**Product**
A compact dial indicator with a sliding plunger, for comparing workpieces with a setting piece to 0.001 mm.

**Who needs it**
Inspectors and setters in machine shops, who fit gauges side by side in small fixtures and read them all day.

**Must do**
- Measure over 1 mm, with some travel to spare.
- Read 0.001 mm by eye. Divisions at least 0.8 mm apart.
- Show which turn the main hand is on. Users expect that counter to make one full circle over the 1 mm.
- Read the same on the way in and on the way out.
- Set zero anywhere on the circle by hand, and lock it.
- Mark two tolerance limits by hand.

**Targets**
- Contact force 0.4 to 1.5 N over the whole travel.
- Take a slow 100 N push on the contact point, and a brisk 5 N finger push to the end of travel.
- Dial head within 50 mm across, knobs included.
- Depth within 23 mm, without the mounting lug.
- Length within 85 mm at any position.
- Mass up to 90 g.

**Must fit**
- Clamps for an 8 h6 stem, with at least 10 mm free to grip.
- Brackets with a 6 mm slot and an M6 bolt: a rear lug with a 6.5 mm hole, 17.7 mm behind the plunger's axis, the bolt square to the plunger and parallel to the dial.
- Standard M2.5 x 0.45 contact points, changed by the user.

**Environment**
Indoor workshop: dust, oil mist, handling. No immersion.

**Business**
- 10,000 a year.
- Middle of the market: cost matters, but not before reading quality.
- The maker is a precision instrument firm. It has presswork, moulding, casting, milling, turning, grinding, laser cutting, wire forming, heat treatment, coating and gear cutting down to module 0.3, and the usual suppliers of bearings, seals and fasteners.

The designer's answer:

**How much the hand must magnify**

The divisions settle the gearing. With 0.2 mm to a turn there are 200 divisions, and even at the very edge of a 50 mm head they stand only 2π × 25 / 200 = 0.785 mm apart. So one turn is 0.1 mm, with 100 divisions. The shortest ticks begin at 14.8 mm radius, where the pitch is 0.93 mm.

The hand then makes 10 turns a millimetre. I allow 1.2 mm of stroke, so it makes 12 turns between the stops.

**Three stages, because of the hob**

A rack of 1 mm pitch on the spindle drives an 8-leaf pinion. One pinion turn is 8 mm, so the train must step up 80 times.

Two equal stages onto 8-leaf pinions need wheels of about 72 teeth. The second wheel turns more than once, so it must be a full wheel. It would reach 12 + 11 = 23 mm from the hand's axis, which leaves 2 mm inside a 25 mm radius, and the lock's lever and screw head alone take 4 mm. A lopsided pair needs a sector with a 15 mm arm, sweeping a fan 25 mm wide where the pillars should stand.

Three stages stay small: 64:8, 32:12 and 30:8 give 8 × 2.667 × 3.75 = 80, or exactly 10 turns a millimetre. The first wheel swings only 54 degrees, so it is a sector.

Eight leaves would be undercut, so the pinions are shifted by +0.5 module and the wheels by -0.5, which keeps standard centre distances.

The counter's hand sits on the second arbor, which turns 8 times in 8 mm of rack: one full circle a millimetre, in ten divisions. A module 0.3 rack on 10 leaves would turn it only 360 × 8 / 9.425 = 305.6 degrees. The price is a hob of its own for the rack pinion, of module 1 / π = 0.318.

**A movement that goes in past the spindle**

A full second plate behind the spindle would trap it. Instead the plate and bridge lie on the dial side, and two small cocks carry the pivots that reach down beside the spindle. The rack cock passes 0.2 mm behind the spindle. Turned 20 degrees out of mesh, it clears the spindle in plan, so the finished movement drops in and is turned into the rack.

Slots in the plate then set the tooth depth: 0.6 mm each way at 15.7 mm radius moves the rack pinion about 0.2 mm.

Plates and wheels are brass C260, the arbors hardened 420 stainless. Their 0.69 mm pivots run in 0.70 mm ruby jewels.

The sector carries the highest torque when the train overruns at a stop: an estimated 160 N mm for the 5 N push. The rack pinion's leaves, stepped down to 2.7 mm, therefore cut into the sector's 2.6 mm bore as a knurl. I estimate that the eight leaves hold about 230 N mm.

**Guiding the spindle**

The 4 mm spindle slides in two bronze bushes, lapped in line to 0.006 mm of play. Their outer ends are 60.3 mm apart, which the length allows.

A key at the spindle's surface, with 0.03 mm of play at 2 mm radius, would let it twist 0.9 degree. A pin running in a slotted guide 8.5 mm out cuts that to 0.2 degree, and takes the torque of changing a point to the case.

Inward, a 1.5 mm spring pin through the spindle lands with both ends on the upper stem. Outward, the cap lands on that stem's outer end. Neither stop loads the teeth with a steady push.

**Contact force and backlash**

A coil spring pulls the guide pin outward with an estimated 0.6 to 0.8 N. Its slant also holds the spindle against one side of the bushes.

A bronze hairspring, 0.05 x 0.2 mm with 261 mm in its coils, loads the train from its far end through a 40-tooth wheel. One turn of preload gives 110,000 × 0.2 × 0.05³ / (12 × 261) × 2π = 0.0055 N mm. That wheel turns twice a millimetre, so the spindle feels 0.0055 × 4π = 0.07 N. This rises to 0.24 N after 2.4 more turns. The same flanks stay in touch both ways.

**Zero, lock and limits**

The bezel carries crystal, spacer and main dial, so setting zero never touches the train. A greased 36.5 x 1 O-ring keeps the bezel on the case and brakes it. It is squeezed 12% in its grooves, and 30% when the bezel is pushed on or prised off. A screw draws a small lever against the bezel's rim to lock it. The limits are two split spring rings in a groove in front of the crystal.

**Making 10,000 a year**

- Case: turned 6061 aluminium. Its 4.6 cm³ weighs about 12 g; in steel it would add 24 g and take the gauge to 100 g.
- Lug back: zinc die casting with 0.7 degree of draft, the bolt hole drilled.
- Stems, bushes, cap and point: turned. The clamping stem is ground.
- Spindle: turned, drilled and rack-cut, then hardened and ground.
- Arbors: turned, hobbed where they carry leaves, hardened, pivots ground. Shoulders lie below the tooth roots, so the hob runs clear.
- Plates: stamped, then reamed. One 1.98 mm reamer serves jewels and pillars.
- Wheels: blanked, bored, then hobbed true to the bore.
- Hands and pointers are stamped, dials cut and engraved, crystal and spacer moulded.
- Bought: jewels, ball, O-ring, stop pin and M1.6 screws.

**Order of assembly**

1. Press stems and bushes into the case, and lap the bushes in line.
2. Fit spindle, stop pin, guide pin, guide, point and cap.
3. Build the movement on the bench, hairspring included.
4. Lower it in out of mesh, preload the hairspring from the open back, turn the movement into mesh, set the depth and tighten.
5. Hook on the return spring.
6. Add dials and hands, then O-ring, bezel and pointers.
7. Screw on the back, add the lock, and calibrate.

**Check against the brief**

- Range: met, 1.2 mm of stroke for the 1 mm.
- Divisions: met, 0.93 mm apart at the closest, where 0.8 is asked.
- Counter making a full circle: met. It turns 360 × 8 / 8 = 360 degrees over 1 mm.
- Same reading both ways: to be tested.
- Zero, lock and limits: provided; the friction is to be tested.
- Contact force: estimated at 0.5 to 1.35 N with friction; to be tested.
- 100 N slow push: spindle and stop pin hold by calculation; the presses of both stems are to be tested. The spindle's weakest section, at the guide pin's hole, has 4.8 mm², so 21 MPa, where 420 steel yields at about 345 MPa even unhardened. The stop pin is rated at 1.58 kN. When the gauge is clamped by its stem, the push loads both stems' presses, and each needs to hold 100 / 83 = 1.2 MPa in shear.
- 5 N brisk push: to be tested, once the sector's teeth are worked out for 160 / 9.6 = 17 N.
- Head: met, 45.2 of 50 mm across with the lock open.
- Depth: met, 20.1 of 23 mm over the pointer tabs.
- Length: met, 76.9 of 85 mm over both ends of travel.
- Mass: estimated at 76 g, to be weighed.
- Stem: 13.1 mm is free beyond the bezel for the 10 mm grip, so the length is met. The h6 fit is open: pressing in the bush swells the last 5 mm by an estimated 0.009 mm, the whole tolerance, so the stem must be ground with its bush in.
- Lug: met, 5.3 mm at its thickest outside the root fillet for the 6 mm slot, with the 6.5 mm hole at 17.7 mm.
- Contact thread: met, M2.5 x 0.45.
- Dust and oil mist: to be tested.
- Cost: not costed; parts and labour at 10,000 a year are still to be worked out.

Weak spots that stay open:

- There is no shock relief. A sharp knock or a drop on the point passes through the teeth and can bend the sector's. A sprung or slipping drive between rack and sector must be added.
- Tooth flanks are not finished after hardening, so 0.001 mm is resolution and not assured accuracy. The train's error must be worked out, and the flanks lapped if it passes 0.001 mm.
- The hand hubs hold by only 0.0004 mm of interference on their tapers. If the 5 N push slips them, they need driving farther on.
- Bezel and case are both aluminium, and rely on the greased O-ring to run smoothly. Should they bind, the case has to be anodised like the bezel.

design.py (build123d, millimetres) builds the pieces and their assembly, and ends with product, the parts list, where each made piece names the folder of its shop programs. Its other words: bodies: what moves as one, the first standing still; joins: how the copies of a body hold; joints: a tree, each at 0 in the pose drawn; flexible: thin and springy; stops: copies that meet at the end of a range; couples: gears, screws, belts and cables; springs: their two ends; order: each copy with the way it comes from, and how far; show: about six seconds of the product at work; stands: false if it is held, hung or bolted down; mounted: what a wall, door or bench holds; comes_out: pulls right out; in_place: wound, tied or threaded where it sits; yearly: how many are made in a year; spec: the ratings, loads, sizes and flows of such a product; turn: leaves its place by turning. Part 1 of 2:

FILE: design.py
"""Compact plunger dial indicator: 1 mm range, 0.001 mm a division, 0.1 mm a turn."""
import math

from build123d import *

# The spindle lies along x. Heights are measured from its axis; angles run anticlockwise from the contact point.
AXIS_HEIGHT = 25
RUN, PRESS, SLACK = 0.03, 0.02, 0.2  # machined play, interference, and play of moulded, cast or stamped rims
EDGE = 0.2
UP = (Align.CENTER, Align.CENTER, Align.MIN)
DOWN = (Align.CENTER, Align.CENTER, Align.MAX)


def toward(radius, angle, origin=(0, 0)):
    return origin[0] + radius * math.cos(math.radians(angle)), origin[1] + radius * math.sin(math.radians(angle))


def bearing(start, end):
    return math.degrees(math.atan2(end[1] - start[1], end[0] - start[0]))


# Case and its screws
CASE_D, CASE_BOTTOM = 36, -5.4
FLANGE_D, FLANGE_ROOT, FLANGE_BOTTOM, FLANGE_TOP = 39, 6.1, 6.6, 8
SPIGOT_D, CASE_TOP = 37.8, 10  # the bezel turns on it
CASE_BORE, PLATE_SEAT_D, BACK_SEAT_D, BACK_SEAT_Z = 28, 35.4, 34.4, -4.8
SCREW_D, SCREW_PITCH, SCREW_CLEAR, SCREW_TAPPED = 1.6, 0.35, 1.8, 3.7  # M1.6, set with thread sealant
PLATE_SCREW_R, PLATE_SCREW_ANGLES = 15.7, (90, 210, 330)
PLATE_SCREW, PILLAR_SCREW, BACK_SCREW = (3.2, 1, 4), (3.2, 1, 3), (3, 0.96, 4)  # head across, head high, length
BACK_SCREWS = [toward(15.5, angle) for angle in (45, 135, 225, 315)]
PLATE_SCREWS = [toward(PLATE_SCREW_R, angle) for angle in PLATE_SCREW_ANGLES]
RECESS_Z, RECESS_R, RECESS_W, RECESS_ANGLES = -2.7, 14.15, 6, (242, 274)  # takes the guide's foot
GUIDE_SCREW_R, GUIDE_SCREW_ANGLES = 15.4, (248, 267)
GUIDE_SCREWS = [toward(GUIDE_SCREW_R, angle) for angle in GUIDE_SCREW_ANGLES]

# Lug back
BACK_D, BACK_FACE, BACK_RIM = 35.2, -6.3, 0.8  # the rim stands off the case, so that the screws clamp on the seat
SINK_D = SCREW_D + 2 * BACK_SCREW[1]  # takes a DIN 963 M1.6 head flush
LUG_W, LUG_T, LUG_DRAFT, LUG_EDGE, LUG_ROOT = 16.2, 5.3, 0.7, 0.5, 0.8
LUG_HOLE, LUG_HOLE_Z, LUG_SINK = 6.5, -17.7, 7.9  # standard 6.5 mm indicator lug, for an M6 bolt
LUG_FACE = LUG_T / 2 - (BACK_FACE - LUG_HOLE_Z) * math.tan(math.radians(LUG_DRAFT))

# Stems and spindle
STEM_D, STEM_END, UPPER_STEM_END = 8, 33.8, 26.5  # standard 8 h6 clamping stem
STEM_START, STEM_SEAT, STEM_PRESS, STEM_BORE = CASE_BORE / 2, 3.5, 0.03, 4.5
BUSH_D, BUSH_L, BUSH_BORE, BUSH_MOUTH = 6, 5, 4, 0.3
LAPPED = 0.006  # play of the spindle in its bushes, which are lapped in line after pressing
SPINDLE_D, SPINDLE_END, STROKE = BUSH_BORE - LAPPED, 36.3, 1.2  # the stroke is the range and 0.2 over
THREAD_D, THREAD_PITCH, STUD_L, STUD_TAPPED = 2.5, 0.45, 4.5, 5.3  # standard M2.5 contact point thread
RELIEF_D, RELIEF_W, THREAD_LEAD = 1.8, 1, 0.3
POINT_D, POINT_GRIP, POINT_L, NOSE_D, BALL_D, BALL_SUNK = 4.8, 2.3, 5.1, 3, 2.5, 0.5
BALL_Z, LIP, SOCKET_L, SOCKET_CONE = POINT_L - BALL_SUNK, 0.1, 0.7, 0.75  # the ball bears on the drill's cone
CAP_D, CAP_L, CAP_ROUND = 8, 7, 1.2
STOP_D, STOP_L, STOP_WALL, STOP_TAPER, STOP_SLIT = 1.5, 8, 0.3, 0.35, 0.18  # ISO 8752 spring pin
STOP_X = STROKE + STOP_D / 2 - STEM_START  # both its ends land on the upper stem, so the stop does not load the movement

# Guide pin, screwed onto a flat of the spindle, and its guide on the case
PIN_X, FLAT_Y, FLAT_W = -5.3, -1.5, 4
PIN_THREAD, PIN_PITCH, PIN_STUD_L, PIN_RELIEF_D = 2, 0.4, 3.4, 1.5
PIN_HEX, PIN_HEX_L, PIN_SHANK_D, PIN_SHANK_L, PIN_D, PIN_L = 3, 2, 2.4, 4.9, 1.6, 7.4
GUIDE_T, GUIDE_Y, GUIDE_TOP, GUIDE_W, GUIDE_BEND_R = 1, -8.5, 2, 6, 1
FOOT_R, FOOT_Y, FOOT_END = 16, -13.3, 1.8
SLOT_X, SLOT_L, SLOT_W = PIN_X - STROKE / 2, PIN_D + STROKE + 3 * SLACK, PIN_D + RUN
GUIDE_Z, GUIDE_KNEE = RECESS_Z - GUIDE_T, GUIDE_Y - GUIDE_T / 2 - GUIDE_BEND_R

# Return spring. Its slant holds the spindle on the side of both bushes that the pinion pushes it to, and the pin on one flank of the slot
SPRING_D, SPRING_WIRE, ANCHOR, ANCHOR_Z = 2.2, 0.2, (1.7, -4.4), -0.9
PEG_D, PEG_HEAD_D, PEG_HEAD_L, PEG_NECK_D, PEG_NECK_W = 1.5, 1.4, 0.6, 0.8, 0.5
HOOK = Vector(PIN_X, FLAT_Y - PIN_SHANK_L - SPRING_WIRE, 0)  # between the pin's shoulder and the guide
SPRING_WAY = (Vector(*ANCHOR, ANCHOR_Z) - HOOK).normalized()
SPRING_ENDS = HOOK - SPRING_WAY * (PIN_D + SPRING_WIRE) / 2, Vector(*ANCHOR, ANCHOR_Z) + SPRING_WAY * (PEG_NECK_D + SPRING_WIRE) / 2
SPRING_L = round((SPRING_ENDS[1] - SPRING_ENDS[0]).length, 1)

# Bezel, and what it carries
BEZEL_D, BEZEL_CROWN_D, WINDOW_D = 41, 38.6, 36.4
BEZEL_BOTTOM, BEZEL_SHOULDER, BEZEL_TOP = 8.1, 13.1, 13.7
BEZEL_BORE, BEZEL_MOUTH, BEZEL_LEAD = 37.9, 38.5, 0.45
# A greased O-ring keeps and brakes the bezel. It is squeezed 12% in the grooves, and 30% when the bezel is pushed on or prised off
RETAINER_BORE, RETAINER_CORD, RETAINER_Z, GROOVE_W = 36.5, 1, 9, 1.2
BEZEL_GROOVE_D, BEZEL_GROOVE_Z, RAMP = 38.25, 8.9, 0.3
CASE_GROOVE_Z, GROOVE_TOP = RETAINER_Z - GROOVE_W / 2, RETAINER_Z + GROOVE_W / 2
CRYSTAL_D, CRYSTAL_Z, CRYSTAL_T = BEZEL_BORE - SLACK, 11.1, 1
SPACER_BORE, SPACER_FOOT_D, SPACER_FLARE, SPACER_RIM, SPACER_PRESS = 32.8, 35, 0.2, 1, 0.1
KEY_W, KEY_LEAD, NOTCH_W = 1.9, 0.25, 2  # the spacer's key, in the dial's notch
POINTER_Z, POINTER_T, POINTER_GROOVE_D, POINTER_GROOVE_W, POINTER_ANGLES = 12.5, 0.3, 38.6, 0.65, (24, -33)
POINTER_D, POINTER_BORE, POINTER_GAP = 38.4, 35.8, 11  # a split ring
PAD_R, PAD_SPRING, PAD_ANGLES = 1.5, 0.4, (0, 150, 210)  # three pads press outward into the groove
TAB_W, TAB_ROOT, TAB_L, TAB_RISE, TAB_BEND_R = 2.1, 17.2, 3, 12, 1.2
LOCK_ANGLE, LOCK_Z, LOCK_HEAD_D, LOCK_HEAD_L, LOCK_ROUND, LOCK_STUD_L = 120, 4.6, 6, 3, 0.6, 6.7
SHOE_T, SHOE_BEND_R, SHOE_W, SHOE_HEEL, SHOE_TOE, SHOE_HOLE = 1, 1.5, 6, -5.4, 5.4, 2.8
TONGUE_W, TONGUE_L, TONGUE_HOLE = 1.6, 1, 2.4  # keeps the shoe from turning
SHOE_REACH = BEZEL_D / 2 - math.sqrt(CASE_D**2 - TONGUE_HOLE**2) / 2  # the heel stands on the rim of that hole

# Dials and hands
DIAL_D, DIAL_HOLE, DIAL_Z, DIAL_T, ZERO_ANGLE = 35.2, 23, 9, 0.5, 180
TICK_W, TICK_DEEP, DIVISIONS, TICK_OUT = 0.15, 0.15, 100, 16.2  # the ticks are engraved, not printed
TICK_IN = {10: 13.8, 5: 14.3, 1: 14.8}  # every tenth and fifth tick is longer
COUNTER_DIAL_D, COUNTER_DIAL_T, ARBOR_HOLE, COUNTER_IN, COUNTER_OUT = 24.4, 0.8, 1.8, 3.1, 4
BOW_OD, BOW_ID, BOW_T, BOW_GAP, BOW_KNEE, BOW_BEND_R = 27.8, 24.7, 0.25, 1, 6, 3  # dial spring
HAND_T, HAND_TIP_W, HAND_ROOT_W = 0.2, 0.3, 0.9
LONG_Z, LONG_ANGLE, LONG_L, LONG_BOSS, TAIL_L, TAIL_W = 10.1, 237, 15.8, 3.2, 5.4, 1.6
SHORT_Z, SHORT_L, SHORT_BOSS = 9.2, 4, 2.2
HAND_HOLE, HUB_PIPE, HUB_HEAD, HUB_DOME, LONG_PIPE_L, SHORT_PIPE_L = 1.5, 1.4, 0.4, 0.3, 1.4, 0.6
TAPER, HUB_DRIVE = 1 / 50, 0.02  # the hubs are pushed so far past first contact on their tapers, with about 15 N
BEAD_D, BEAD_T = 2.2, 0.4  # staked up under each hand

# Teeth. Module 0.3 is the finest hob, so the train has three stages where such gauges have two
MODULE, PRESSURE_ANGLE, SHIFT, BACKLASH = 0.3, 20, 0.5, 0.015
RACK_LEAVES, LEAVES, THIRD_LEAVES, FIRST_TEETH, COUNTER_TEETH, THIRD_TEETH, TAKE_UP_TEETH = 8, 8, 12, 64, 32, 30, 40  # 80 turns of the long hand, and 8 of the counter, for 8 mm of rack
RACK_PITCH, RACK_GAPS, RACK_LINE = 1, 7, 1.7
RACK_MODULE = RACK_PITCH / math.pi  # the rack pinion has its own hob, so that the counter turns once a millimetre
RACK_PINION_D, THIRD_PINION_D, PINION_D = 3.44, 4.44, 3.24  # topped
COUNTER_TICKS = [ZERO_ANGLE - 360 * turns * LEAVES * THIRD_LEAVES / (COUNTER_TEETH * THIRD_TEETH) for turns in range(10)]
# Straight knurls as (flutes, profile shift), cut by the same hob and then topped
BEZEL_KNURL, CAP_KNURL, POINT_KNURL, LOCK_KNURL = (139, -1), (28, -0.5), (17, -0.3), (21, -0.5)


def centres(teeth, leaves=LEAVES):
    return MODULE * (teeth + leaves) / 2


def wheel_d(teeth):
    return MODULE * (teeth + 2 - 2 * SHIFT)


def meet(start, reach, end, back):
    """The point, left of the line from start to end, that lies reach from one and back from the other."""
    span = math.dist(start, end)
    return toward(reach, bearing(start, end) + math.degrees(math.acos((reach**2 + span**2 - back**2) / (2 * reach * span))), start)


# Arbors in plan: rack > first > counter > third > centre > take-up
CENTRE, COUNTER = (0, 0), toward(5.8, 100)
FIRST_Y = -(RACK_LINE + RACK_MODULE * (RACK_LEAVES / 2 + SHIFT))
FIRST = (COUNTER[0] + math.sqrt(centres(FIRST_TEETH) ** 2 - (COUNTER[1] - FIRST_Y) ** 2), FIRST_Y)
THIRD = meet(CENTRE, centres(THIRD_TEETH), COUNTER, centres(COUNTER_TEETH, THIRD_LEAVES))
TAKE_UP = toward(centres(TAKE_UP_TEETH), 290)
RACK_START = FIRST[0] - 2.5 * RACK_PITCH

# Movement frame. Neither cock crosses the spindle, so the finished movement goes in past it and is turned into mesh
SHEET, PLATE_Z, BRIDGE_Z, RACK_COCK_Z, CORNER = 1, 6.8, 3.2, -3.2, 2.5
PLATE_D, PLATE_SHIFT, OUT_OF_MESH = PLATE_SEAT_D - SLACK / 2, 0.6, -20
BRIDGE_D, BRIDGE_FLAT = 27.4, -10.3  # the flat clears the stop pin
JEWEL_D, JEWEL_T, JEWEL_BORE, PINION_HOLE = 2, 0.6, 0.7, 3.6
JEWEL_SEAT = JEWEL_D - PRESS  # a jewelling reamer
PILLAR_D, PILLAR_SPIGOT_D, PILLAR_SPIGOT_L, PILLAR_TAPPED = 3.5, 2.5, 0.9, 3.45
RIVET_D = 2.8  # the long pillars are riveted flush into the bridge
BRIDGE_PILLARS, COUNTER_PILLARS, COCK_PILLARS = [(5.5, 9.5), (-7.8, -6), (11, -1)], [(1, 10.5), (-6.3, 8)], [(4.6, -9.6), (9.2, -6.2)]
PLATE_JEWELS, BRIDGE_JEWELS = [COUNTER, THIRD, CENTRE, TAKE_UP], [FIRST, THIRD, CENTRE, TAKE_UP]
PLATE_TOP, BRIDGE_TOP, RACK_COCK_TOP = PLATE_Z + SHEET, BRIDGE_Z + SHEET, RACK_COCK_Z + SHEET
BRIDGE_PILLAR_L, COCK_PILLAR_L = PLATE_Z - BRIDGE_TOP, BRIDGE_Z - RACK_COCK_TOP
COUNTER_COCK_TOP = BRIDGE_Z - BRIDGE_PILLAR_L
COUNTER_COCK_Z, PEG_NECK_Z = COUNTER_COCK_TOP - SHEET, ANCHOR_Z - RACK_COCK_Z
PLATE_SLOTS = [[toward(PLATE_SHIFT, angle + side, xy) for side in (90, -90)] for angle, xy in zip(PLATE_SCREW_ANGLES, PLATE_SCREWS)]
BOW_RISE = DIAL_Z - PLATE_TOP - BOW_T

# Wheels and arbors
WHEEL_T, WHEEL_BORE, FIRST_Z, LOWER_Z, UPPER_Z = 0.6, 1.2, 2.3, 4.6, 5.6
TAKE_UP_WINDOWS = (5, 3.2, 2.5)  # count, radius, diameter
SECTOR_TEETH, SECTOR_BORE, SECTOR_HUB, SECTOR_WINDOW = (-11.5, 6.5), 2.6, 5.4, (5.4, 4.5)  # the first wheel swings 54 degrees, so it is a sector
SECTOR_SEAT_D = 2.7  # the rack pinion's leaves, stepped down, cut into the sector's bore as a straight knurl and key it
SECTOR_ANGLES = [360 * teeth / FIRST_TEETH for teeth in SECTOR_TEETH]
SECTOR_WINDOW_AT = toward(SECTOR_WINDOW[0], sum(SECTOR_ANGLES) / 2)
PIVOT_D, PIVOT_L, SHAKE, SEAT_D, COLLAR_D = JEWEL_BORE - 0.01, 0.8, 0.05, WHEEL_BORE + PRESS, 1.9


def taper_d(z):
    return PIVOT_D - TAPER * (z - PLATE_TOP)


def steps(floor, roof, body, end=None):
    """An arbor between two jewels, as (diameter, from, to). body lists (diameter, from) above the first length."""
    marks = [(PIVOT_D, floor + SHAKE - PIVOT_L), *[(d, floor + SHAKE if z is None else z) for d, z in body], (PIVOT_D, roof - SHAKE)]
    tops = [z for _, z in marks[1:]] + [end or roof - SHAKE + PIVOT_L]
    return [(d, z, top) for (d, z), top in zip(marks, tops)]


# Steps of each arbor
RACK_PINION = steps(RACK_COCK_TOP, BRIDGE_Z, [(SEAT_D, None), (RACK_PINION_D, -1.7), (SECTOR_SEAT_D, FIRST_Z), (SEAT_D, FIRST_Z + WHEEL_T)])
COUNTER_PINION = steps(COUNTER_COCK_TOP, PLATE_Z, [(SEAT_D, None), (PINION_D, 2), (COLLAR_D, 3.2), (SEAT_D, UPPER_Z)], PLATE_TOP)
THIRD_PINION = steps(BRIDGE_TOP, PLATE_Z, [(SEAT_D, None), (THIRD_PINION_D, LOWER_Z + WHEEL_T), (SEAT_D, 6.5)])
CENTRE_PINION = steps(BRIDGE_TOP, PLATE_Z, [(SEAT_D, None), (PINION_D, 4.4), (SEAT_D, 5.4)], PLATE_TOP)
TAKE_UP_ARBOR = steps(BRIDGE_TOP, PLATE_Z, [(COLLAR_D, None), (SEAT_D, LOWER_Z)])
COUNTER_TIP, CENTRE_TIP = SHORT_Z + HUB_HEAD, LONG_Z + HUB_HEAD

# Hairspring: a tab in the collet, half turns of growing pitch, and a tail in the stud, outside the wheel's rim.
# Preload and travel open the spiral, so its coils never close up
COLLET_D, COLLET_L, STUD_D, STUD_Z = 2, 1.4, 1.5, 5.3
HAIR_T, HAIR_H, HAIR_Z, HAIR_ANGLE = 0.05, 0.2, 6, -60
HAIR_TAB, HAIR_KNEE, HAIR_TAIL = 0.7, 0.15, 5.5
HAIR_RADII = [1.5 + 0.09 * i + 0.001 * i**2 for i in range(28)]
HAIR_START = (HAIR_RADII[0] - HAIR_KNEE - HAIR_TAB, -HAIR_KNEE)
HAIR_END = HAIR_RADII[0] + 2 * (sum(HAIR_RADII[1::2]) - sum(HAIR_RADII[::2]))
STUD = toward(HAIR_TAIL, HAIR_ANGLE + 90, toward(HAIR_END, HAIR_ANGLE, TAKE_UP))
COLLET_Z = LOWER_Z + WHEEL_T

# Reamed seats in plate, bridge and cocks, as (diameter, place)
PLATE_SEATS = [(JEWEL_SEAT, xy) for xy in PLATE_JEWELS + BRIDGE_PILLARS] + [(STUD_D, STUD)]
BRIDGE_SEATS = [(JEWEL_SEAT, xy) for xy in BRIDGE_JEWELS + COUNTER_PILLARS + COCK_PILLARS] + [(PILLAR_SPIGOT_D, xy) for xy in BRIDGE_PILLARS]
RACK_COCK_SEATS = [(JEWEL_SEAT, FIRST), (PEG_D, ANCHOR)] + [(PILLAR_SPIGOT_D, xy) for xy in COCK_PILLARS]
COUNTER_COCK_SEATS = [(JEWEL_SEAT, COUNTER)] + [(PILLAR_SPIGOT_D, xy) for xy in COUNTER_PILLARS]

# Turned outlines, as (radius, height)
CASE_OUTSIDE = [(CASE_D / 2 - EDGE, CASE_BOTTOM), (CASE_D / 2, CASE_BOTTOM + EDGE), (CASE_D / 2, FLANGE_ROOT), (FLANGE_D / 2, FLANGE_BOTTOM), (FLANGE_D / 2, FLANGE_TOP)]
CASE_SPIGOT = [(SPIGOT_D / 2 - EDGE, CASE_TOP), (SPIGOT_D / 2, CASE_TOP - EDGE), (SPIGOT_D / 2, FLANGE_TOP), (FLANGE_D / 2, FLANGE_TOP)]
CASE_FRONT = [(PLATE_SEAT_D / 2, CASE_TOP), (PLATE_SEAT_D / 2, PLATE_Z), (CASE_BORE / 2, PLATE_Z)]
CASE_REAR = [(BACK_SEAT_D / 2, CASE_BOTTOM), (BACK_SEAT_D / 2, BACK_SEAT_Z), (CASE_BORE / 2, BACK_SEAT_Z)]
BEZEL_INSIDE = [(BEZEL_MOUTH / 2, BEZEL_BOTTOM), (BEZEL_BORE / 2, BEZEL_BOTTOM + BEZEL_LEAD), (BEZEL_BORE / 2, CRYSTAL_Z + CRYSTAL_T), (WINDOW_D / 2, CRYSTAL_Z + CRYSTAL_T), (WINDOW_D / 2, BEZEL_TOP)]
BEZEL_OUTSIDE = [(BEZEL_D / 2 - EDGE, BEZEL_BOTTOM), (BEZEL_D / 2, BEZEL_BOTTOM + EDGE), (BEZEL_D / 2, BEZEL_SHOULDER), (BEZEL_CROWN_D / 2, BEZEL_TOP)]


def tooth_gaps(teeth, shift, module=MODULE):
    """The involute gaps that the hob leaves, with a tooth on +x."""
    alpha = math.radians(PRESSURE_ANGLE)
    pitch = module * teeth / 2
    base, root, tip = pitch * math.cos(alpha), pitch + module * (shift - 1.25), pitch + module * (shift + 1)

    def flank(radius, side):
        lean = math.acos(min(1, base / radius))
        half_tooth = (math.pi / 2 + 2 * shift * math.tan(alpha) - BACKLASH / module) / teeth + math.tan(alpha) - alpha - math.tan(lean) + lean
        return toward(radius, side * (180 / teeth - math.degrees(half_tooth)))

    start = max(base, root)
    with BuildSketch() as gap:
        with BuildLine():
            for side in (1, -1):
                for parts in ((0, 0.1, 0.3), (0.3, 0.6, 1)) if base > root else ((0, 0.5, 1),):
                    ThreePointArc([flank(start + (tip - start) * part, side) for part in parts])
                if base > root:
                    Line(flank(root, side), flank(base, side))
            Line(flank(root, 1), flank(root, -1))
            Polyline(flank(tip, 1), (tip + module, 0), flank(tip, -1))
        make_face()
    with BuildSketch() as gaps:
        with PolarLocations(0, teeth, 180 / teeth):
            add(gap.sketch)
    return gaps.sketch


def tapped_hole(d, pitch, depth):
    """A blind thread and its tapping drill, down from z = 0."""
    with BuildPart() as hole:
        Cylinder(d / 2, depth, align=DOWN)
        Cylinder((d - pitch) / 2, depth + 2 * pitch, align=DOWN)
    return hole.part


def stud_profile(length, d=THREAD_D, relief=RELIEF_D):
    """A threaded stud below z = 0, from its tip to the relief under the shoulder."""
    r = d / 2
    return [(0, -length), (r - THREAD_LEAD, -length), (r, THREAD_LEAD - length), (r, -RELIEF_W), (relief / 2, -RELIEF_W), (relief / 2, 0)]

def make_case():
    with BuildPart() as case:
        with BuildSketch(Plane.XZ):
            Polygon(*CASE_OUTSIDE, *CASE_SPIGOT[-2::-1], *CASE_FRONT, *CASE_REAR[::-1], align=None)
            with Locations((RETAINER_BORE / 2, CASE_GROOVE_Z)):
                Rectangle(1, GROOVE_W, align=Align.MIN, mode=Mode.SUBTRACT)
        revolve(axis=Axis.Z)
        with Locations(Plane.YZ):
            Hole(STEM_D / 2)
        with Locations(Rot(Z=LOCK_ANGLE) * Pos(CASE_D / 2, 0, LOCK_Z) * Rot(Y=90)):
            Hole(THREAD_D / 2, LOCK_STUD_L)
            with Locations((-SHOE_HEEL, 0)):
                Hole(TONGUE_HOLE / 2, TONGUE_L + 0.5)
        with BuildSketch(Plane.XY.offset(RECESS_Z)):
            with BuildLine() as path:
                CenterArc(CENTRE, RECESS_R, RECESS_ANGLES[0], RECESS_ANGLES[1] - RECESS_ANGLES[0])
            SlotArc(path.edge(), RECESS_W)
        extrude(amount=CASE_BOTTOM - RECESS_Z, mode=Mode.SUBTRACT)
        rear = [(*xy, BACK_SEAT_Z) for xy in BACK_SCREWS] + [(*xy, RECESS_Z) for xy in GUIDE_SCREWS]
        with Locations(*[Pos(*xy, PLATE_Z) for xy in PLATE_SCREWS], *[Pos(*place) * Rot(X=180) for place in rear]):
            add(tapped_hole(SCREW_D, SCREW_PITCH, SCREW_TAPPED), mode=Mode.SUBTRACT)
    return case.part

def back_casting():
    """The lug back as cast, before its bolt hole is drilled."""
    taper = (AXIS_HEIGHT + BACK_FACE) * math.tan(math.radians(LUG_DRAFT))
    with BuildPart() as back:
        with BuildSketch(Plane.XZ) as side:
            Polygon((-LUG_W / 2, BACK_FACE), (taper - LUG_W / 2, -AXIS_HEIGHT), (LUG_W / 2 - taper, -AXIS_HEIGHT), (LUG_W / 2, BACK_FACE), align=None)
            fillet(side.vertices().group_by(Axis.Y)[0], LUG_W / 2 - taper)
        extrude(amount=LUG_T, both=True)
        with BuildSketch(Plane.YZ):
            Polygon((-LUG_T / 2, BACK_FACE), (taper - LUG_T / 2, -AXIS_HEIGHT), (LUG_T / 2 - taper, -AXIS_HEIGHT), (LUG_T / 2, BACK_FACE), align=None)
        extrude(amount=LUG_W, both=True, mode=Mode.INTERSECT)
        fillet([e for f in back.faces().sort_by(SortBy.AREA)[-2:] for e in f.edges() if e.center().Z < BACK_FACE - 1], LUG_EDGE)
        with Locations((0, 0, BACK_FACE)):
            Cylinder(BACK_D / 2, BACK_RIM, align=UP)
            Cylinder((BACK_SEAT_D - SLACK) / 2, BACK_SEAT_Z - BACK_FACE, align=UP)
        fillet(back.faces().filter_by(Plane.XY).filter_by_position(Axis.Z, BACK_FACE - 0.1, BACK_FACE + 0.1)[0].inner_wires()[0].edges(), LUG_ROOT)
        with Locations(*[Pos(*xy, BACK_FACE) * Rot(X=180) for xy in BACK_SCREWS]):
            CounterSinkHole(SCREW_CLEAR / 2, SINK_D / 2, counter_sink_angle=90)
    return back.part


def make_lug_back():
    with BuildPart() as back:
        add(back_casting())
        with Locations(*[Pos(0, side * LUG_FACE, LUG_HOLE_Z) * Rot(X=-90 * side) for side in (1, -1)]):
            CounterSinkHole(LUG_HOLE / 2, LUG_SINK / 2, LUG_T, counter_sink_angle=90)
    return back.part


def guide_stem(end):
    length = end - STEM_START
    with BuildPart() as stem:
        Cylinder(STEM_D / 2, length, align=UP)
        Cylinder((STEM_D + STEM_PRESS) / 2, STEM_SEAT, align=UP)
        chamfer(stem.edges().group_by(Axis.Z)[0] + stem.edges().group_by(Axis.Z)[-1], EDGE)
        with Locations((0, 0, length)):
            CounterBoreHole(STEM_BORE / 2, BUSH_D / 2, BUSH_L)
    return stem.part


def make_stem():
    return guide_stem(STEM_END)


def make_upper_stem():
    return guide_stem(UPPER_STEM_END)


def make_bush():
    with BuildPart() as bush:
        Cylinder((BUSH_D + PRESS) / 2, BUSH_L, align=DOWN)
        chamfer(bush.edges().group_by(Axis.Z)[0], EDGE)
        CounterSinkHole(BUSH_BORE / 2, BUSH_BORE / 2 + BUSH_MOUTH, counter_sink_angle=90)
    return bush.part


def make_spindle():
    depth, slope = 1.25 * RACK_MODULE, math.tan(math.radians(PRESSURE_ANGLE))
    with BuildPart() as spindle:
        with BuildSketch(Plane.YZ.offset(-UPPER_STEM_END)):
            Circle(SPINDLE_D / 2)
        extrude(amount=UPPER_STEM_END + SPINDLE_END)
        with BuildSketch():
            with Locations(*[(RACK_START + (i + 0.5) * RACK_PITCH, -RACK_LINE) for i in range(RACK_GAPS)]):
                Trapezoid(RACK_PITCH / 2 + BACKLASH + 2 * depth * slope, 2 * depth, 90 - PRESSURE_ANGLE)
        extrude(amount=SPINDLE_D, both=True, mode=Mode.SUBTRACT)
        with Locations((STOP_X, 0)):
            Hole(STOP_D / 2)
        with Locations(Pos(PIN_X, FLAT_Y) * Rot(X=90)):
            Box(FLAT_W, SPINDLE_D, SPINDLE_D, align=UP, mode=Mode.SUBTRACT)
            Hole(PIN_THREAD / 2)
        with Locations(Pos(SPINDLE_END, 0) * Rot(Y=90), Pos(-UPPER_STEM_END, 0) * Rot(Y=-90)):
            add(tapped_hole(THREAD_D, THREAD_PITCH, STUD_TAPPED), mode=Mode.SUBTRACT)
    return spindle.part


def make_contact_point(swaged=True):
    """Its lip is swaged over the ball."""
    r = BALL_D / 2
    with BuildPart() as point:
        with BuildSketch(Plane.XZ):
            socket = [(r - LIP * swaged, POINT_L), (r, BALL_Z + BALL_SUNK / 2), (r, BALL_Z - SOCKET_L), (0, BALL_Z - SOCKET_L - SOCKET_CONE)]
            Polygon(*stud_profile(STUD_L), (POINT_D / 2 - EDGE, 0), (POINT_D / 2, EDGE), (POINT_D / 2, POINT_GRIP), (NOSE_D / 2, POINT_L), *socket, align=None)
        revolve(axis=Axis.Z)
        extrude(tooth_gaps(*POINT_KNURL), POINT_L, mode=Mode.SUBTRACT)
    return point.part


def thumb_screw(d, length, edge, stud, knurl):
    with BuildPart() as screw:
        with BuildSketch(Plane.XZ) as half:
            Polygon(*stud_profile(stud), (d / 2 - 2 * EDGE, 0), (d / 2, 2 * EDGE), (d / 2, length), (0, length), align=None)
            fillet(half.vertices().group_by(Axis.Y)[-1].sort_by(Axis.X)[-1], edge)
        revolve(axis=Axis.Z)
        extrude(tooth_gaps(*knurl), length, mode=Mode.SUBTRACT)
    return screw.part


def make_cap():
    return thumb_screw(CAP_D, CAP_L, CAP_ROUND, STUD_L, CAP_KNURL)


def make_lock_screw():
    return thumb_screw(LOCK_HEAD_D, LOCK_HEAD_L, LOCK_ROUND, LOCK_STUD_L, LOCK_KNURL)


def make_lock_shoe():
    """A lever: its heel stands on the case, and the screw draws its toe onto the bezel."""
    with BuildPart() as shoe:
        with BuildSketch(Plane.XZ):
            with BuildLine():
                FilletPolyline((SHOE_TOE, SHOE_T / 2), (SHOE_HEEL, SHOE_T / 2), (SHOE_HEEL, -SHOE_REACH), radius=SHOE_BEND_R + SHOE_T / 2)
            trace(line_width=SHOE_T)
        extrude(amount=SHOE_W / 2, both=True)
        fillet(shoe.edges().filter_by(Axis.Z).group_by(Axis.X)[-1], SHOE_T)
        Hole(SHOE_HOLE / 2)
        with Locations((SHOE_HEEL, 0, -SHOE_REACH)):
            Box(SHOE_T, TONGUE_W, TONGUE_L, align=DOWN)
    return shoe.part


def make_guide_pin():
    with BuildPart() as pin:
        with BuildSketch(Plane.XZ):
            shank = [(PIN_SHANK_D / 2, 0), (PIN_SHANK_D / 2, PIN_SHANK_L), (PIN_D / 2, PIN_SHANK_L), (PIN_D / 2, PIN_L), (0, PIN_L)]
            Polygon(*stud_profile(PIN_STUD_L, PIN_THREAD, PIN_RELIEF_D), *shank, align=None)
        revolve(axis=Axis.Z)
        with BuildSketch():
            RegularPolygon(PIN_HEX / 2, 6, major_radius=False)
        extrude(amount=PIN_HEX_L)
    return pin.part


def guide_foot():
    """Its notches are open, so that the guide slides in over the pin."""
    left, right = SLOT_X - GUIDE_W / 2, SLOT_X + GUIDE_W / 2
    with BuildSketch() as foot:
        Polygon((left, GUIDE_KNEE), (left, -FOOT_R), (FOOT_END, -FOOT_R), (FOOT_END, FOOT_Y), (right, FOOT_Y), (right, GUIDE_KNEE), align=None)
        Circle(FOOT_R, mode=Mode.INTERSECT)
        for x, y in GUIDE_SCREWS:
            SlotCenterPoint((x, y - SCREW_CLEAR), (x, y), SCREW_CLEAR, mode=Mode.SUBTRACT)
        fillet(foot.vertices().filter_by_position(Axis.Y, -FOOT_R, FOOT_Y).filter_by(lambda v: all(math.dist((v.X, v.Y), xy) > SCREW_CLEAR for xy in GUIDE_SCREWS)), GUIDE_T / 2)
    return foot.sketch


def make_guide():
    """Its slot keeps the spindle from turning, and passes the torque of changing a point to the case."""
    with BuildPart() as guide:
        with BuildSketch(Plane.YZ.offset(SLOT_X)):
            with BuildLine():
                z = GUIDE_Z + GUIDE_T / 2
                FilletPolyline((GUIDE_KNEE - GUIDE_T, z), (GUIDE_Y, z), (GUIDE_Y, GUIDE_TOP), radius=GUIDE_BEND_R + GUIDE_T / 2)
            trace(line_width=GUIDE_T)
        extrude(amount=GUIDE_W / 2, both=True)
        fillet(guide.edges().filter_by(Axis.Y).group_by(Axis.Z)[-1], GUIDE_T)
        extrude(Pos(Z=GUIDE_Z) * guide_foot(), GUIDE_T, dir=(0, 0, 1))
        with BuildSketch(Plane.XZ):
            with Locations((SLOT_X, 0)):
                SlotOverall(SLOT_L, SLOT_W)
        extrude(amount=FOOT_R, mode=Mode.SUBTRACT)
    return guide.part


def make_spring_peg():
    """Its head passes the cock's hole, so it is pressed on its foot and not through the neck."""
    with BuildPart() as peg:
        Cylinder((PEG_D + PRESS) / 2, SHEET, align=UP)
        with Locations((0, 0, SHEET)):
            Cone((PEG_D + PRESS) / 2, PEG_HEAD_D / 2, EDGE, align=UP)
        Cylinder(PEG_HEAD_D / 2, PEG_NECK_Z + PEG_NECK_W / 2 + PEG_HEAD_L, align=UP)
        with Locations((0, 0, PEG_NECK_Z)):
            Cylinder(PEG_D, PEG_NECK_W, mode=Mode.SUBTRACT)
            Cylinder(PEG_NECK_D / 2, PEG_NECK_W)
    return peg.part


def make_return_spring():
    with BuildPart() as spring:
        Cylinder(SPRING_D / 2, SPRING_L, align=UP)
        Hole(SPRING_D / 2 - SPRING_WIRE)
    return spring.part


def make_bezel():
    with BuildPart() as bezel:
        with BuildSketch(Plane.XZ):
            Polygon(*BEZEL_OUTSIDE, *BEZEL_INSIDE[::-1], align=None)
            bore, floor = BEZEL_BORE / 2, BEZEL_GROOVE_D / 2
            Polygon((bore, BEZEL_GROOVE_Z - RAMP), (floor, BEZEL_GROOVE_Z), (floor, GROOVE_TOP), (bore, GROOVE_TOP), align=None, mode=Mode.SUBTRACT)
            with Locations((POINTER_GROOVE_D / 2, POINTER_Z)):
                Rectangle(2, POINTER_GROOVE_W, align=(Align.MAX, Align.MIN), mode=Mode.SUBTRACT)
        revolve(axis=Axis.Z)
        extrude(tooth_gaps(*BEZEL_KNURL), BEZEL_TOP, mode=Mode.SUBTRACT)
    return bezel.part


def make_crystal():
    with BuildPart() as crystal:
        Cylinder(CRYSTAL_D / 2, CRYSTAL_T, align=UP)
    return crystal.part


def make_spacer():
    """Pressed into the bezel behind the crystal. The case's rim backs it, and its key turns the main dial."""
    bore, foot, rim, z = SPACER_BORE / 2, SPACER_FOOT_D / 2, (BEZEL_BORE + SPACER_PRESS) / 2, DIAL_Z + DIAL_T
    with BuildPart() as spacer:
        with BuildSketch(Plane.XZ) as half:
            Polygon((bore, z), (foot, z), (foot, CRYSTAL_Z - SPACER_RIM), (rim, CRYSTAL_Z - SPACER_RIM), (rim, CRYSTAL_Z), (bore + SPACER_FLARE, CRYSTAL_Z), align=None)
            fillet(half.vertices().group_by(Axis.Y)[1].sort_by(Axis.X)[0], SPACER_RIM / 4)
        revolve(axis=Axis.Z)
        with Locations((SLACK / 2 - foot, 0, z)):
            Box(foot - bore - 1.5 * SLACK, KEY_W, DIAL_T, align=(Align.MIN, Align.CENTER, Align.MAX))
        chamfer(spacer.edges().filter_by(Axis.X).group_by(Axis.Z)[0], KEY_LEAD)
    return spacer.part


def pointer_ring():
    with BuildSketch() as ring:
        Circle(POINTER_D / 2)
        with Locations(*[toward(POINTER_GROOVE_D / 2 + PAD_SPRING - PAD_R, angle) for angle in PAD_ANGLES]):
            Circle(PAD_R)
        Circle(POINTER_BORE / 2, mode=Mode.SUBTRACT)
        with Locations((-POINTER_BORE / 2, 0)):
            Rectangle(POINTER_GAP, POINTER_GAP, mode=Mode.SUBTRACT)
    return ring.sketch


def make_pointer():
    knee = (TAB_ROOT, POINTER_T / 2)
    with BuildPart() as pointer:
        with BuildSketch(Plane.XZ):
            with BuildLine():
                FilletPolyline((WINDOW_D / 2, POINTER_T / 2), knee, toward(TAB_L, 180 - TAB_RISE, knee), radius=TAB_BEND_R + POINTER_T / 2)
            trace(line_width=POINTER_T)
        extrude(amount=TAB_W / 2, both=True)
        fillet(pointer.edges().filter_by(GeomType.LINE).filter_by(lambda e: e.length < 1).sort_by(Axis.X)[:2], TAB_W / 2 - 0.05)
        extrude(pointer_ring(), POINTER_T)
    return pointer.part


def make_main_dial():
    with BuildPart() as dial:
        with BuildSketch():
            Circle(DIAL_D / 2)
            Circle(DIAL_HOLE / 2, mode=Mode.SUBTRACT)
            with Locations((SPACER_BORE / 2, 0)):
                Rectangle(KEY_W, NOTCH_W, align=(Align.MIN, Align.CENTER), mode=Mode.SUBTRACT)
        extrude(amount=DIAL_T)
        with BuildSketch(Plane.XY.offset(DIAL_T)):
            for every, inner in TICK_IN.items():
                with PolarLocations(inner, DIVISIONS // every, ZERO_ANGLE):
                    Rectangle(TICK_OUT - inner, TICK_W, align=(Align.MIN, Align.CENTER))
        extrude(amount=-TICK_DEEP, mode=Mode.SUBTRACT)
    return dial.part


def split_ring():
    with BuildSketch() as ring:
        Circle(BOW_OD / 2)
        Circle(BOW_ID / 2, mode=Mode.SUBTRACT)
        Rectangle(BOW_OD, BOW_GAP, align=(Align.MIN, Align.CENTER), mode=Mode.SUBTRACT)
    return ring.sketch


def make_dial_spring():
    """A bowed split washer. Its tips stand on the plate, and its rounded knees hold the main dial to the spacer with about 0.7 N."""
    tip, low, high = BOW_OD / 2, BOW_T / 2, BOW_T / 2 + BOW_RISE
    with BuildPart() as washer:
        with BuildSketch(Plane.XZ):
            with BuildLine():
                FilletPolyline((-tip, high), (-BOW_KNEE, low), (BOW_KNEE, low), (tip, high), radius=BOW_BEND_R + low)
            trace(line_width=BOW_T)
        extrude(amount=BOW_OD, both=True)
        extrude(split_ring(), BOW_OD, both=True, mode=Mode.INTERSECT)
    return washer.part


def make_counter_dial():
    with BuildPart() as dial:
        Cylinder(COUNTER_DIAL_D / 2, COUNTER_DIAL_T, align=UP)
        with Locations(CENTRE, COUNTER):
            Hole(ARBOR_HOLE / 2)
        with BuildSketch(Plane((*COUNTER, COUNTER_DIAL_T))):
            Circle(COUNTER_OUT + TICK_W / 2)
            Circle(COUNTER_OUT - TICK_W / 2, mode=Mode.SUBTRACT)
            with Locations(*[Rot(Z=angle) * Pos(COUNTER_IN, 0) for angle in COUNTER_TICKS]):
                Rectangle(COUNTER_OUT - COUNTER_IN, TICK_W, align=(Align.MIN, Align.CENTER))
        extrude(amount=-TICK_DEEP, mode=Mode.SUBTRACT)
    return dial.part


def hand(length, boss, tail=0):
    with BuildPart() as blade:
        with BuildSketch():
            Circle(boss / 2)
            Polygon((0, -HAND_ROOT_W / 2), (length, -HAND_TIP_W / 2), (length, HAND_TIP_W / 2), (0, HAND_ROOT_W / 2), align=None)
            if tail:
                with Locations((-tail / 2, 0)):
                    SlotOverall(tail, TAIL_W)
            Circle(HAND_HOLE / 2, mode=Mode.SUBTRACT)
        extrude(amount=HAND_T)
    return blade.part


def make_long_hand():
    return hand(LONG_L, LONG_BOSS, TAIL_L)


def make_short_hand():
    return hand(SHORT_L, SHORT_BOSS)


def hub(d, pipe, z, staked=True):
    """Its head lies on the hand at the height z of the arbor's taper."""
    with BuildPart() as boss:
        Cylinder(d / 2, HUB_HEAD, align=UP)
        fillet(boss.edges().group_by(Axis.Z)[-1], HUB_DOME)
        Cylinder(HUB_PIPE / 2, pipe, align=DOWN)
        if staked:
            with Locations((0, 0, -HAND_T)):
                Cylinder(BEAD_D / 2, BEAD_T, align=DOWN)
        with Locations((0, 0, -pipe)):
            Cone(taper_d(z + HUB_DRIVE - pipe) / 2, taper_d(z + HUB_DRIVE + HUB_HEAD) / 2, pipe + HUB_HEAD, align=UP, mode=Mode.SUBTRACT)
    return boss.part


def make_long_hub():
    return hub(LONG_BOSS, LONG_PIPE_L, LONG_Z + HAND_T)

def make_short_hub():
    return hub(SHORT_BOSS, SHORT_PIPE_L, SHORT_Z + HAND_T)


def make_plate():
    """The slots let the movement turn 2 degrees each way, which sets the depth of its pinion in the rack."""
    with BuildPart() as plate:
        with BuildSketch():
            Circle(PLATE_D / 2)
            for centre, (end, _) in zip(PLATE_SCREWS, PLATE_SLOTS):
                SlotCenterPoint(centre, end, SCREW_CLEAR, mode=Mode.SUBTRACT)
        extrude(amount=SHEET)
        for d, xy in PLATE_SEATS:
            with Locations(xy):
                Hole(d / 2)
    return plate.part


def make_bridge():
    with BuildPart() as bridge:
        with BuildSketch() as plan:
            Circle(BRIDGE_D / 2)
            split(bisect_by=Plane.YZ.offset(BRIDGE_FLAT))
            fillet(plan.vertices().group_by(Axis.X)[0], CORNER)
        extrude(amount=SHEET)
        for d, xy in BRIDGE_SEATS + [(PINION_HOLE, COUNTER)]:
            with Locations(xy):
                Hole(d / 2)
        with Locations(*[(*xy, SHEET) for xy in COCK_PILLARS]):
            CounterSinkHole(JEWEL_SEAT / 2, RIVET_D / 2, counter_sink_angle=90)
    return bridge.part


def cock(seats):
    with BuildPart() as plate:
        with BuildSketch():
            Polygon(*[xy for _, xy in seats], align=None)
            offset(amount=CORNER)
        extrude(amount=SHEET)
        for d, xy in seats:
            with Locations(xy):
                Hole(d / 2)
    return plate.part


def make_rack_cock():
    return cock(RACK_COCK_SEATS)

def make_counter_cock():
    return cock(COUNTER_COCK_SEATS)


def pillar(length, through=False, tail=SHEET):
    """Its shoulder is at z = 0; the tapped end, above, centres the bridge or a cock."""
    with BuildPart() as post:
        Cylinder(JEWEL_D / 2, tail, align=DOWN)
        Cylinder(PILLAR_D / 2, length, align=UP)
        Cylinder((PILLAR_SPIGOT_D - RUN) / 2, length + PILLAR_SPIGOT_L, align=UP)
        with Locations((0, 0, length + PILLAR_SPIGOT_L)):
            add(tapped_hole(SCREW_D, SCREW_PITCH, PILLAR_TAPPED), mode=Mode.SUBTRACT)
        if through:
            Hole((SCREW_D - SCREW_PITCH) / 2)
    return post.part


def make_bridge_pillar():
    return pillar(BRIDGE_PILLAR_L, through=True)


def make_cock_pillar():
    with BuildPart() as post:
        add(pillar(COCK_PILLAR_L))
        with Locations((0, 0, -SHEET)):
            Cone(RIVET_D / 2, JEWEL_D / 2, (RIVET_D - JEWEL_D) / 2, align=UP)
    return post.part


def arbor(lengths, leaves=LEAVES, tip=None, module=MODULE):
    with BuildPart() as shaft:
        for d, start, end in lengths:
            with BuildSketch(Plane.XY.offset(start)):
                Circle(d / 2)
                if d > COLLAR_D:
                    add(tooth_gaps(leaves, SHIFT, module), mode=Mode.SUBTRACT)
            extrude(amount=end - start)
        if tip:
            with Locations((0, 0, PLATE_TOP)):
                Cone(PIVOT_D / 2, taper_d(tip) / 2, tip - PLATE_TOP, align=UP)
    return shaft.part


def make_rack_pinion():
    return arbor(RACK_PINION, RACK_LEAVES, module=RACK_MODULE)


def make_counter_pinion():
    return arbor(COUNTER_PINION, tip=COUNTER_TIP)


def make_third_pinion():
    return arbor(THIRD_PINION, THIRD_LEAVES)


def make_centre_pinion():
    return arbor(CENTRE_PINION, tip=CENTRE_TIP)


def make_take_up_arbor():
    return arbor(TAKE_UP_ARBOR)


def wheel(teeth, windows=None):
    with BuildPart() as gear:
        with BuildSketch():
            Circle(wheel_d(teeth) / 2)
            add(tooth_gaps(teeth, -SHIFT), mode=Mode.SUBTRACT)
            Circle(WHEEL_BORE / 2, mode=Mode.SUBTRACT)
            if windows:
                count, radius, d = windows
                with PolarLocations(radius, count):
                    Circle(d / 2, mode=Mode.SUBTRACT)
        extrude(amount=WHEEL_T)
    return gear.part


def sector_blank():
    with BuildPart() as blank:
        with BuildSketch() as plan:
            Polygon(CENTRE, *[toward(wheel_d(FIRST_TEETH), angle) for angle in SECTOR_ANGLES], align=None)
            Circle(wheel_d(FIRST_TEETH) / 2, mode=Mode.INTERSECT)
            Circle(SECTOR_HUB / 2)
            fillet(plan.vertices().sort_by_distance((0, 0, 0))[:2], SHEET)
            Circle(SECTOR_BORE / 2, mode=Mode.SUBTRACT)
            with Locations(SECTOR_WINDOW_AT):
                Circle(SECTOR_WINDOW[1] / 2, mode=Mode.SUBTRACT)
        extrude(amount=WHEEL_T)
    return blank.part


def make_first_wheel():
    with BuildPart() as sector:
        add(sector_blank())
        extrude(tooth_gaps(FIRST_TEETH, -SHIFT), WHEEL_T, mode=Mode.SUBTRACT)
    return sector.part


def make_counter_wheel():
    return wheel(COUNTER_TEETH)


def make_third_wheel():
    return wheel(THIRD_TEETH)


def make_take_up_wheel():
    return wheel(TAKE_UP_TEETH, TAKE_UP_WINDOWS)


def make_collet():
    """Its cross hole is crimped shut on the hairspring's tab."""
    with BuildPart() as collet:
        Cylinder(COLLET_D / 2, COLLET_L, align=UP)
        Hole(WHEEL_BORE / 2)
        with Locations((0, -HAIR_KNEE, HAIR_Z - COLLET_Z)):
            Box(COLLET_D, HAIR_T, HAIR_H, align=(Align.MIN, Align.CENTER, Align.CENTER), mode=Mode.SUBTRACT)
    return collet.part


def make_stud():
    """Its cross hole is crimped shut on the hairspring's tail."""
    with BuildPart() as stud:
        Cylinder((STUD_D + PRESS) / 2, PLATE_TOP - STUD_Z, align=UP)
        chamfer(stud.edges().group_by(Axis.Z)[-1], EDGE)
        with Locations((0, 0, HAIR_Z - STUD_Z)):
            Box(HAIR_T, 2 * STUD_D, HAIR_H, mode=Mode.SUBTRACT)
    return stud.part


def make_hairspring():
    with BuildPart() as spring:
        with BuildLine():
            length = PolarLine(HAIR_START, HAIR_TAB, 0)
            for radius, angle in [(HAIR_KNEE, 90), *[(r, 180) for r in HAIR_RADII]]:
                length = JernArc(length @ 1, length % 1, radius, angle)
            PolarLine(length @ 1, HAIR_TAIL + STUD_D / 2, 90)
        with BuildSketch(Plane.YZ.offset(HAIR_START[0])):
            with Locations((HAIR_START[1], 0)):
                Rectangle(HAIR_T, HAIR_H)
        sweep()
    return spring.part


# Bought parts
def make_jewel():
    with BuildPart() as jewel:
        Cylinder(JEWEL_D / 2, JEWEL_T, align=UP)
        Hole(JEWEL_BORE / 2)
    return jewel.part


def make_ball():
    with BuildPart() as ball:
        Sphere(BALL_D / 2)
    return ball.part


def make_retainer():
    with BuildPart() as ring:
        Torus((RETAINER_BORE + RETAINER_CORD) / 2, RETAINER_CORD / 2)
    return ring.part


def make_stop_pin():
    with BuildPart() as pin:
        Cylinder(STOP_D / 2, STOP_L)
        chamfer(pin.edges().filter_by(GeomType.CIRCLE), STOP_TAPER, STOP_WALL / 2)
        Hole(STOP_D / 2 - STOP_WALL)
        Box(STOP_D, STOP_SLIT, STOP_L, align=(Align.MIN, Align.CENTER, Align.CENTER), mode=Mode.SUBTRACT)
    return pin.part


def slotted_screw(head_d, head_h, length, sunk=False):
    with BuildPart() as screw:
        Cylinder(SCREW_D / 2, length, align=DOWN)
        chamfer(screw.edges().group_by(Axis.Z)[0], EDGE)
        if sunk:
            Cone(SCREW_D / 2, SCREW_D / 2 + head_h, head_h, align=DOWN)
            Cylinder(head_d / 2, length, align=DOWN, mode=Mode.INTERSECT)
        else:
            Cylinder(head_d / 2, head_h, align=UP)
            fillet(screw.edges().group_by(Axis.Z)[-1], head_h / 3)
        with Locations((0, 0, 0 if sunk else head_h)):
            Box(head_d, 0.4, 0.9, mode=Mode.SUBTRACT)
    return screw.part


def make_plate_screw():
    return slotted_screw(*PLATE_SCREW)


def make_pillar_screw():
    return slotted_screw(*PILLAR_SCREW)


def make_back_screw():
    return slotted_screw(*BACK_SCREW, sunk=True)


def at(xy, z=0, angle=0):
    return Pos(*xy, AXIS_HEIGHT + z) * Rot(Z=angle)


def along(x, side=1):
    return at((side * x, 0)) * Rot(Y=90 * side)


def facing(pinion, wheel_at, leaves=LEAVES):
    """The angle at which a pinion shows a gap to its wheel."""
    return bearing(pinion, wheel_at) + 180 / leaves


FLIP = Rot(X=180)
LOCK = at(toward(BEZEL_D / 2, LOCK_ANGLE), LOCK_Z, LOCK_ANGLE) * Rot(Y=90) * Rot(Z=180)
TAKE_UP_PHASE = bearing(TAKE_UP, CENTRE) + (bearing(CENTRE, TAKE_UP) - bearing(CENTRE, THIRD)) * LEAVES / TAKE_UP_TEETH

if __name__ == "__main__":
    bush, pointer, jewel = make_bush(), make_pointer(), make_jewel()
    bridge_pillar, cock_pillar = make_bridge_pillar(), make_cock_pillar()
    plate_screw, pillar_screw, back_screw = make_plate_screw(), make_pillar_screw(), make_back_screw()
    assembly = Compound(children=[
        at(CENTRE) * make_case(),  # Case-1
        at(CENTRE) * make_lug_back(),  # Lug back-1
        *[at(xy, BACK_FACE) * FLIP * back_screw for xy in BACK_SCREWS],  # Back screw
        along(STEM_START) * make_stem(),  # Stem-1
        along(STEM_START, -1) * make_upper_stem(),  # Upper stem-1
        *[place * bush for place in (along(STEM_END), along(UPPER_STEM_END, -1))],  # Bush
        at(CENTRE) * make_spindle(),  # Spindle-1
        along(SPINDLE_END) * make_contact_point(),  # Contact point-1
        along(SPINDLE_END + BALL_Z) * make_ball(),  # Ball-1
        along(UPPER_STEM_END, -1) * make_cap(),  # Cap-1
        at((STOP_X, 0)) * make_stop_pin(),  # Stop pin-1
        at((PIN_X, FLAT_Y)) * Rot(X=90) * make_guide_pin(),  # Guide pin-1
        at(CENTRE) * make_guide(),  # Guide-1
        at(ANCHOR, RACK_COCK_Z) * make_spring_peg(),  # Spring peg-1
        at(CENTRE) * Plane(SPRING_ENDS[0], z_dir=SPRING_WAY).location * make_return_spring(),  # Return spring-1
        at(CENTRE, PLATE_Z) * make_plate(),  # Plate-1
        *[at(xy, PLATE_TOP) * plate_screw for xy in PLATE_SCREWS],  # Plate screw
        *[at(xy, GUIDE_Z) * FLIP * plate_screw for xy in GUIDE_SCREWS],  # Plate screw
        *[at(xy, PLATE_Z) * FLIP * bridge_pillar for xy in BRIDGE_PILLARS],  # Bridge pillar
        *[at(xy, BRIDGE_Z) * FLIP * bridge_pillar for xy in COUNTER_PILLARS],  # Bridge pillar
        *[at(xy, BRIDGE_Z) * FLIP * cock_pillar for xy in COCK_PILLARS],  # Cock pillar
        at(CENTRE, BRIDGE_Z) * make_bridge(),  # Bridge-1
        at(CENTRE, RACK_COCK_Z) * make_rack_cock(),  # Rack cock-1
        at(CENTRE, COUNTER_COCK_Z) * make_counter_cock(),  # Counter cock-1
        *[at(xy, BRIDGE_Z) * FLIP * pillar_screw for xy in BRIDGE_PILLARS],  # Pillar screw
        *[at(xy, COUNTER_COCK_Z) * FLIP * pillar_screw for xy in COUNTER_PILLARS],  # Pillar screw
        *[at(xy, RACK_COCK_Z) * FLIP * pillar_screw for xy in COCK_PILLARS],  # Pillar screw
        *[at(xy, PLATE_Z) * jewel for xy in PLATE_JEWELS],  # Jewel
        at(FIRST, BRIDGE_Z) * jewel,  # Jewel-5
        *[at(xy, BRIDGE_TOP - JEWEL_T) * jewel for xy in BRIDGE_JEWELS[1:]],  # Jewel
        at(FIRST, RACK_COCK_TOP - JEWEL_T) * jewel,  # Jewel-9
        at(COUNTER, COUNTER_COCK_TOP - JEWEL_T) * jewel,  # Jewel-10
        at(FIRST, 0, 90) * make_rack_pinion(),  # Rack pinion-1
        at(FIRST, FIRST_Z, bearing(FIRST, COUNTER)) * make_first_wheel(),  # First wheel-1
        at(COUNTER, 0, facing(COUNTER, FIRST)) * make_counter_pinion(),  # Counter pinion-1
        at(COUNTER, UPPER_Z, bearing(COUNTER, THIRD)) * make_counter_wheel(),  # Counter wheel-1
        at(THIRD, 0, facing(THIRD, COUNTER, THIRD_LEAVES)) * make_third_pinion(),  # Third pinion-1
        at(THIRD, LOWER_Z, bearing(THIRD, CENTRE)) * make_third_wheel(),  # Third wheel-1
        at(CENTRE, 0, facing(CENTRE, THIRD)) * make_centre_pinion(),  # Centre pinion-1
        at(TAKE_UP) * make_take_up_arbor(),  # Take-up arbor-1
        at(TAKE_UP, LOWER_Z, TAKE_UP_PHASE) * make_take_up_wheel(),  # Take-up wheel-1
        at(TAKE_UP, COLLET_Z, HAIR_ANGLE) * make_collet(),  # Collet-1
        at(TAKE_UP, HAIR_Z, HAIR_ANGLE) * make_hairspring(),  # Hairspring-1
        at(STUD, STUD_Z, HAIR_ANGLE) * make_stud(),  # Stud-1
        at(CENTRE, PLATE_TOP) * make_counter_dial(),  # Counter dial-1
        at(CENTRE, DIAL_Z) * FLIP * make_dial_spring(),  # Dial spring-1
        at(CENTRE, DIAL_Z) * make_main_dial(),  # Main dial-1
        at(COUNTER, SHORT_Z, ZERO_ANGLE) * make_short_hand(),  # Short hand-1
        at(COUNTER, SHORT_Z + HAND_T) * make_short_hub(),  # Short hub-1
        at(CENTRE, LONG_Z, LONG_ANGLE) * make_long_hand(),  # Long hand-1
        at(CENTRE, LONG_Z + HAND_T) * make_long_hub(),  # Long hub-1
        at(CENTRE, RETAINER_Z) * make_retainer(),  # Retainer-1
        at(CENTRE) * make_bezel(),  # Bezel-1
        at(CENTRE, CRYSTAL_Z) * make_crystal(),  # Crystal-1
        at(CENTRE, 0, 180) * make_spacer(),  # Spacer-1
        *[at(CENTRE, POINTER_Z + i * POINTER_GROOVE_W / 2, angle) * pointer for i, angle in enumerate(POINTER_ANGLES)],  # Pointer
        LOCK * make_lock_shoe(),  # Lock shoe-1
        LOCK * Pos(Z=SHOE_T) * make_lock_screw(),  # Lock screw-1
    ])


def made(name, material, finish, **more):
    return {name: {"folder": name.lower().replace(" ", "_").replace("-", "_"), "material": material, "finish": finish, **more}}


def thread(male, d, pitch, start, end):
    return {"male": male, "d": d, "pitch": pitch, "from": list(start), "to": list(end)}


def screw(name, size, sunk=False):
    start, length = size[1] * sunk, size[2]
    return {"bought": name, "material": "stainless steel 304", "finish": "stainless steel", "grams": 0.08, "threads": [thread(True, SCREW_D, SCREW_PITCH, (0, 0, -start), (0, 0, -length))]}


def stud_thread(length, d=THREAD_D, pitch=THREAD_PITCH):
    return [thread(True, d, pitch, (0, 0, -RELIEF_W), (0, 0, -length))]


def copies(name, first, last):
    return [f"{name}-{i}" for i in range(first, last + 1)]


def hinge(name, xy, z, on="frame", **more):
    return {"name": name, "type": "hinge", "on": on, "moves": name, "at": [*xy, AXIS_HEIGHT + z], "axis": [0, 0, 1], **more}
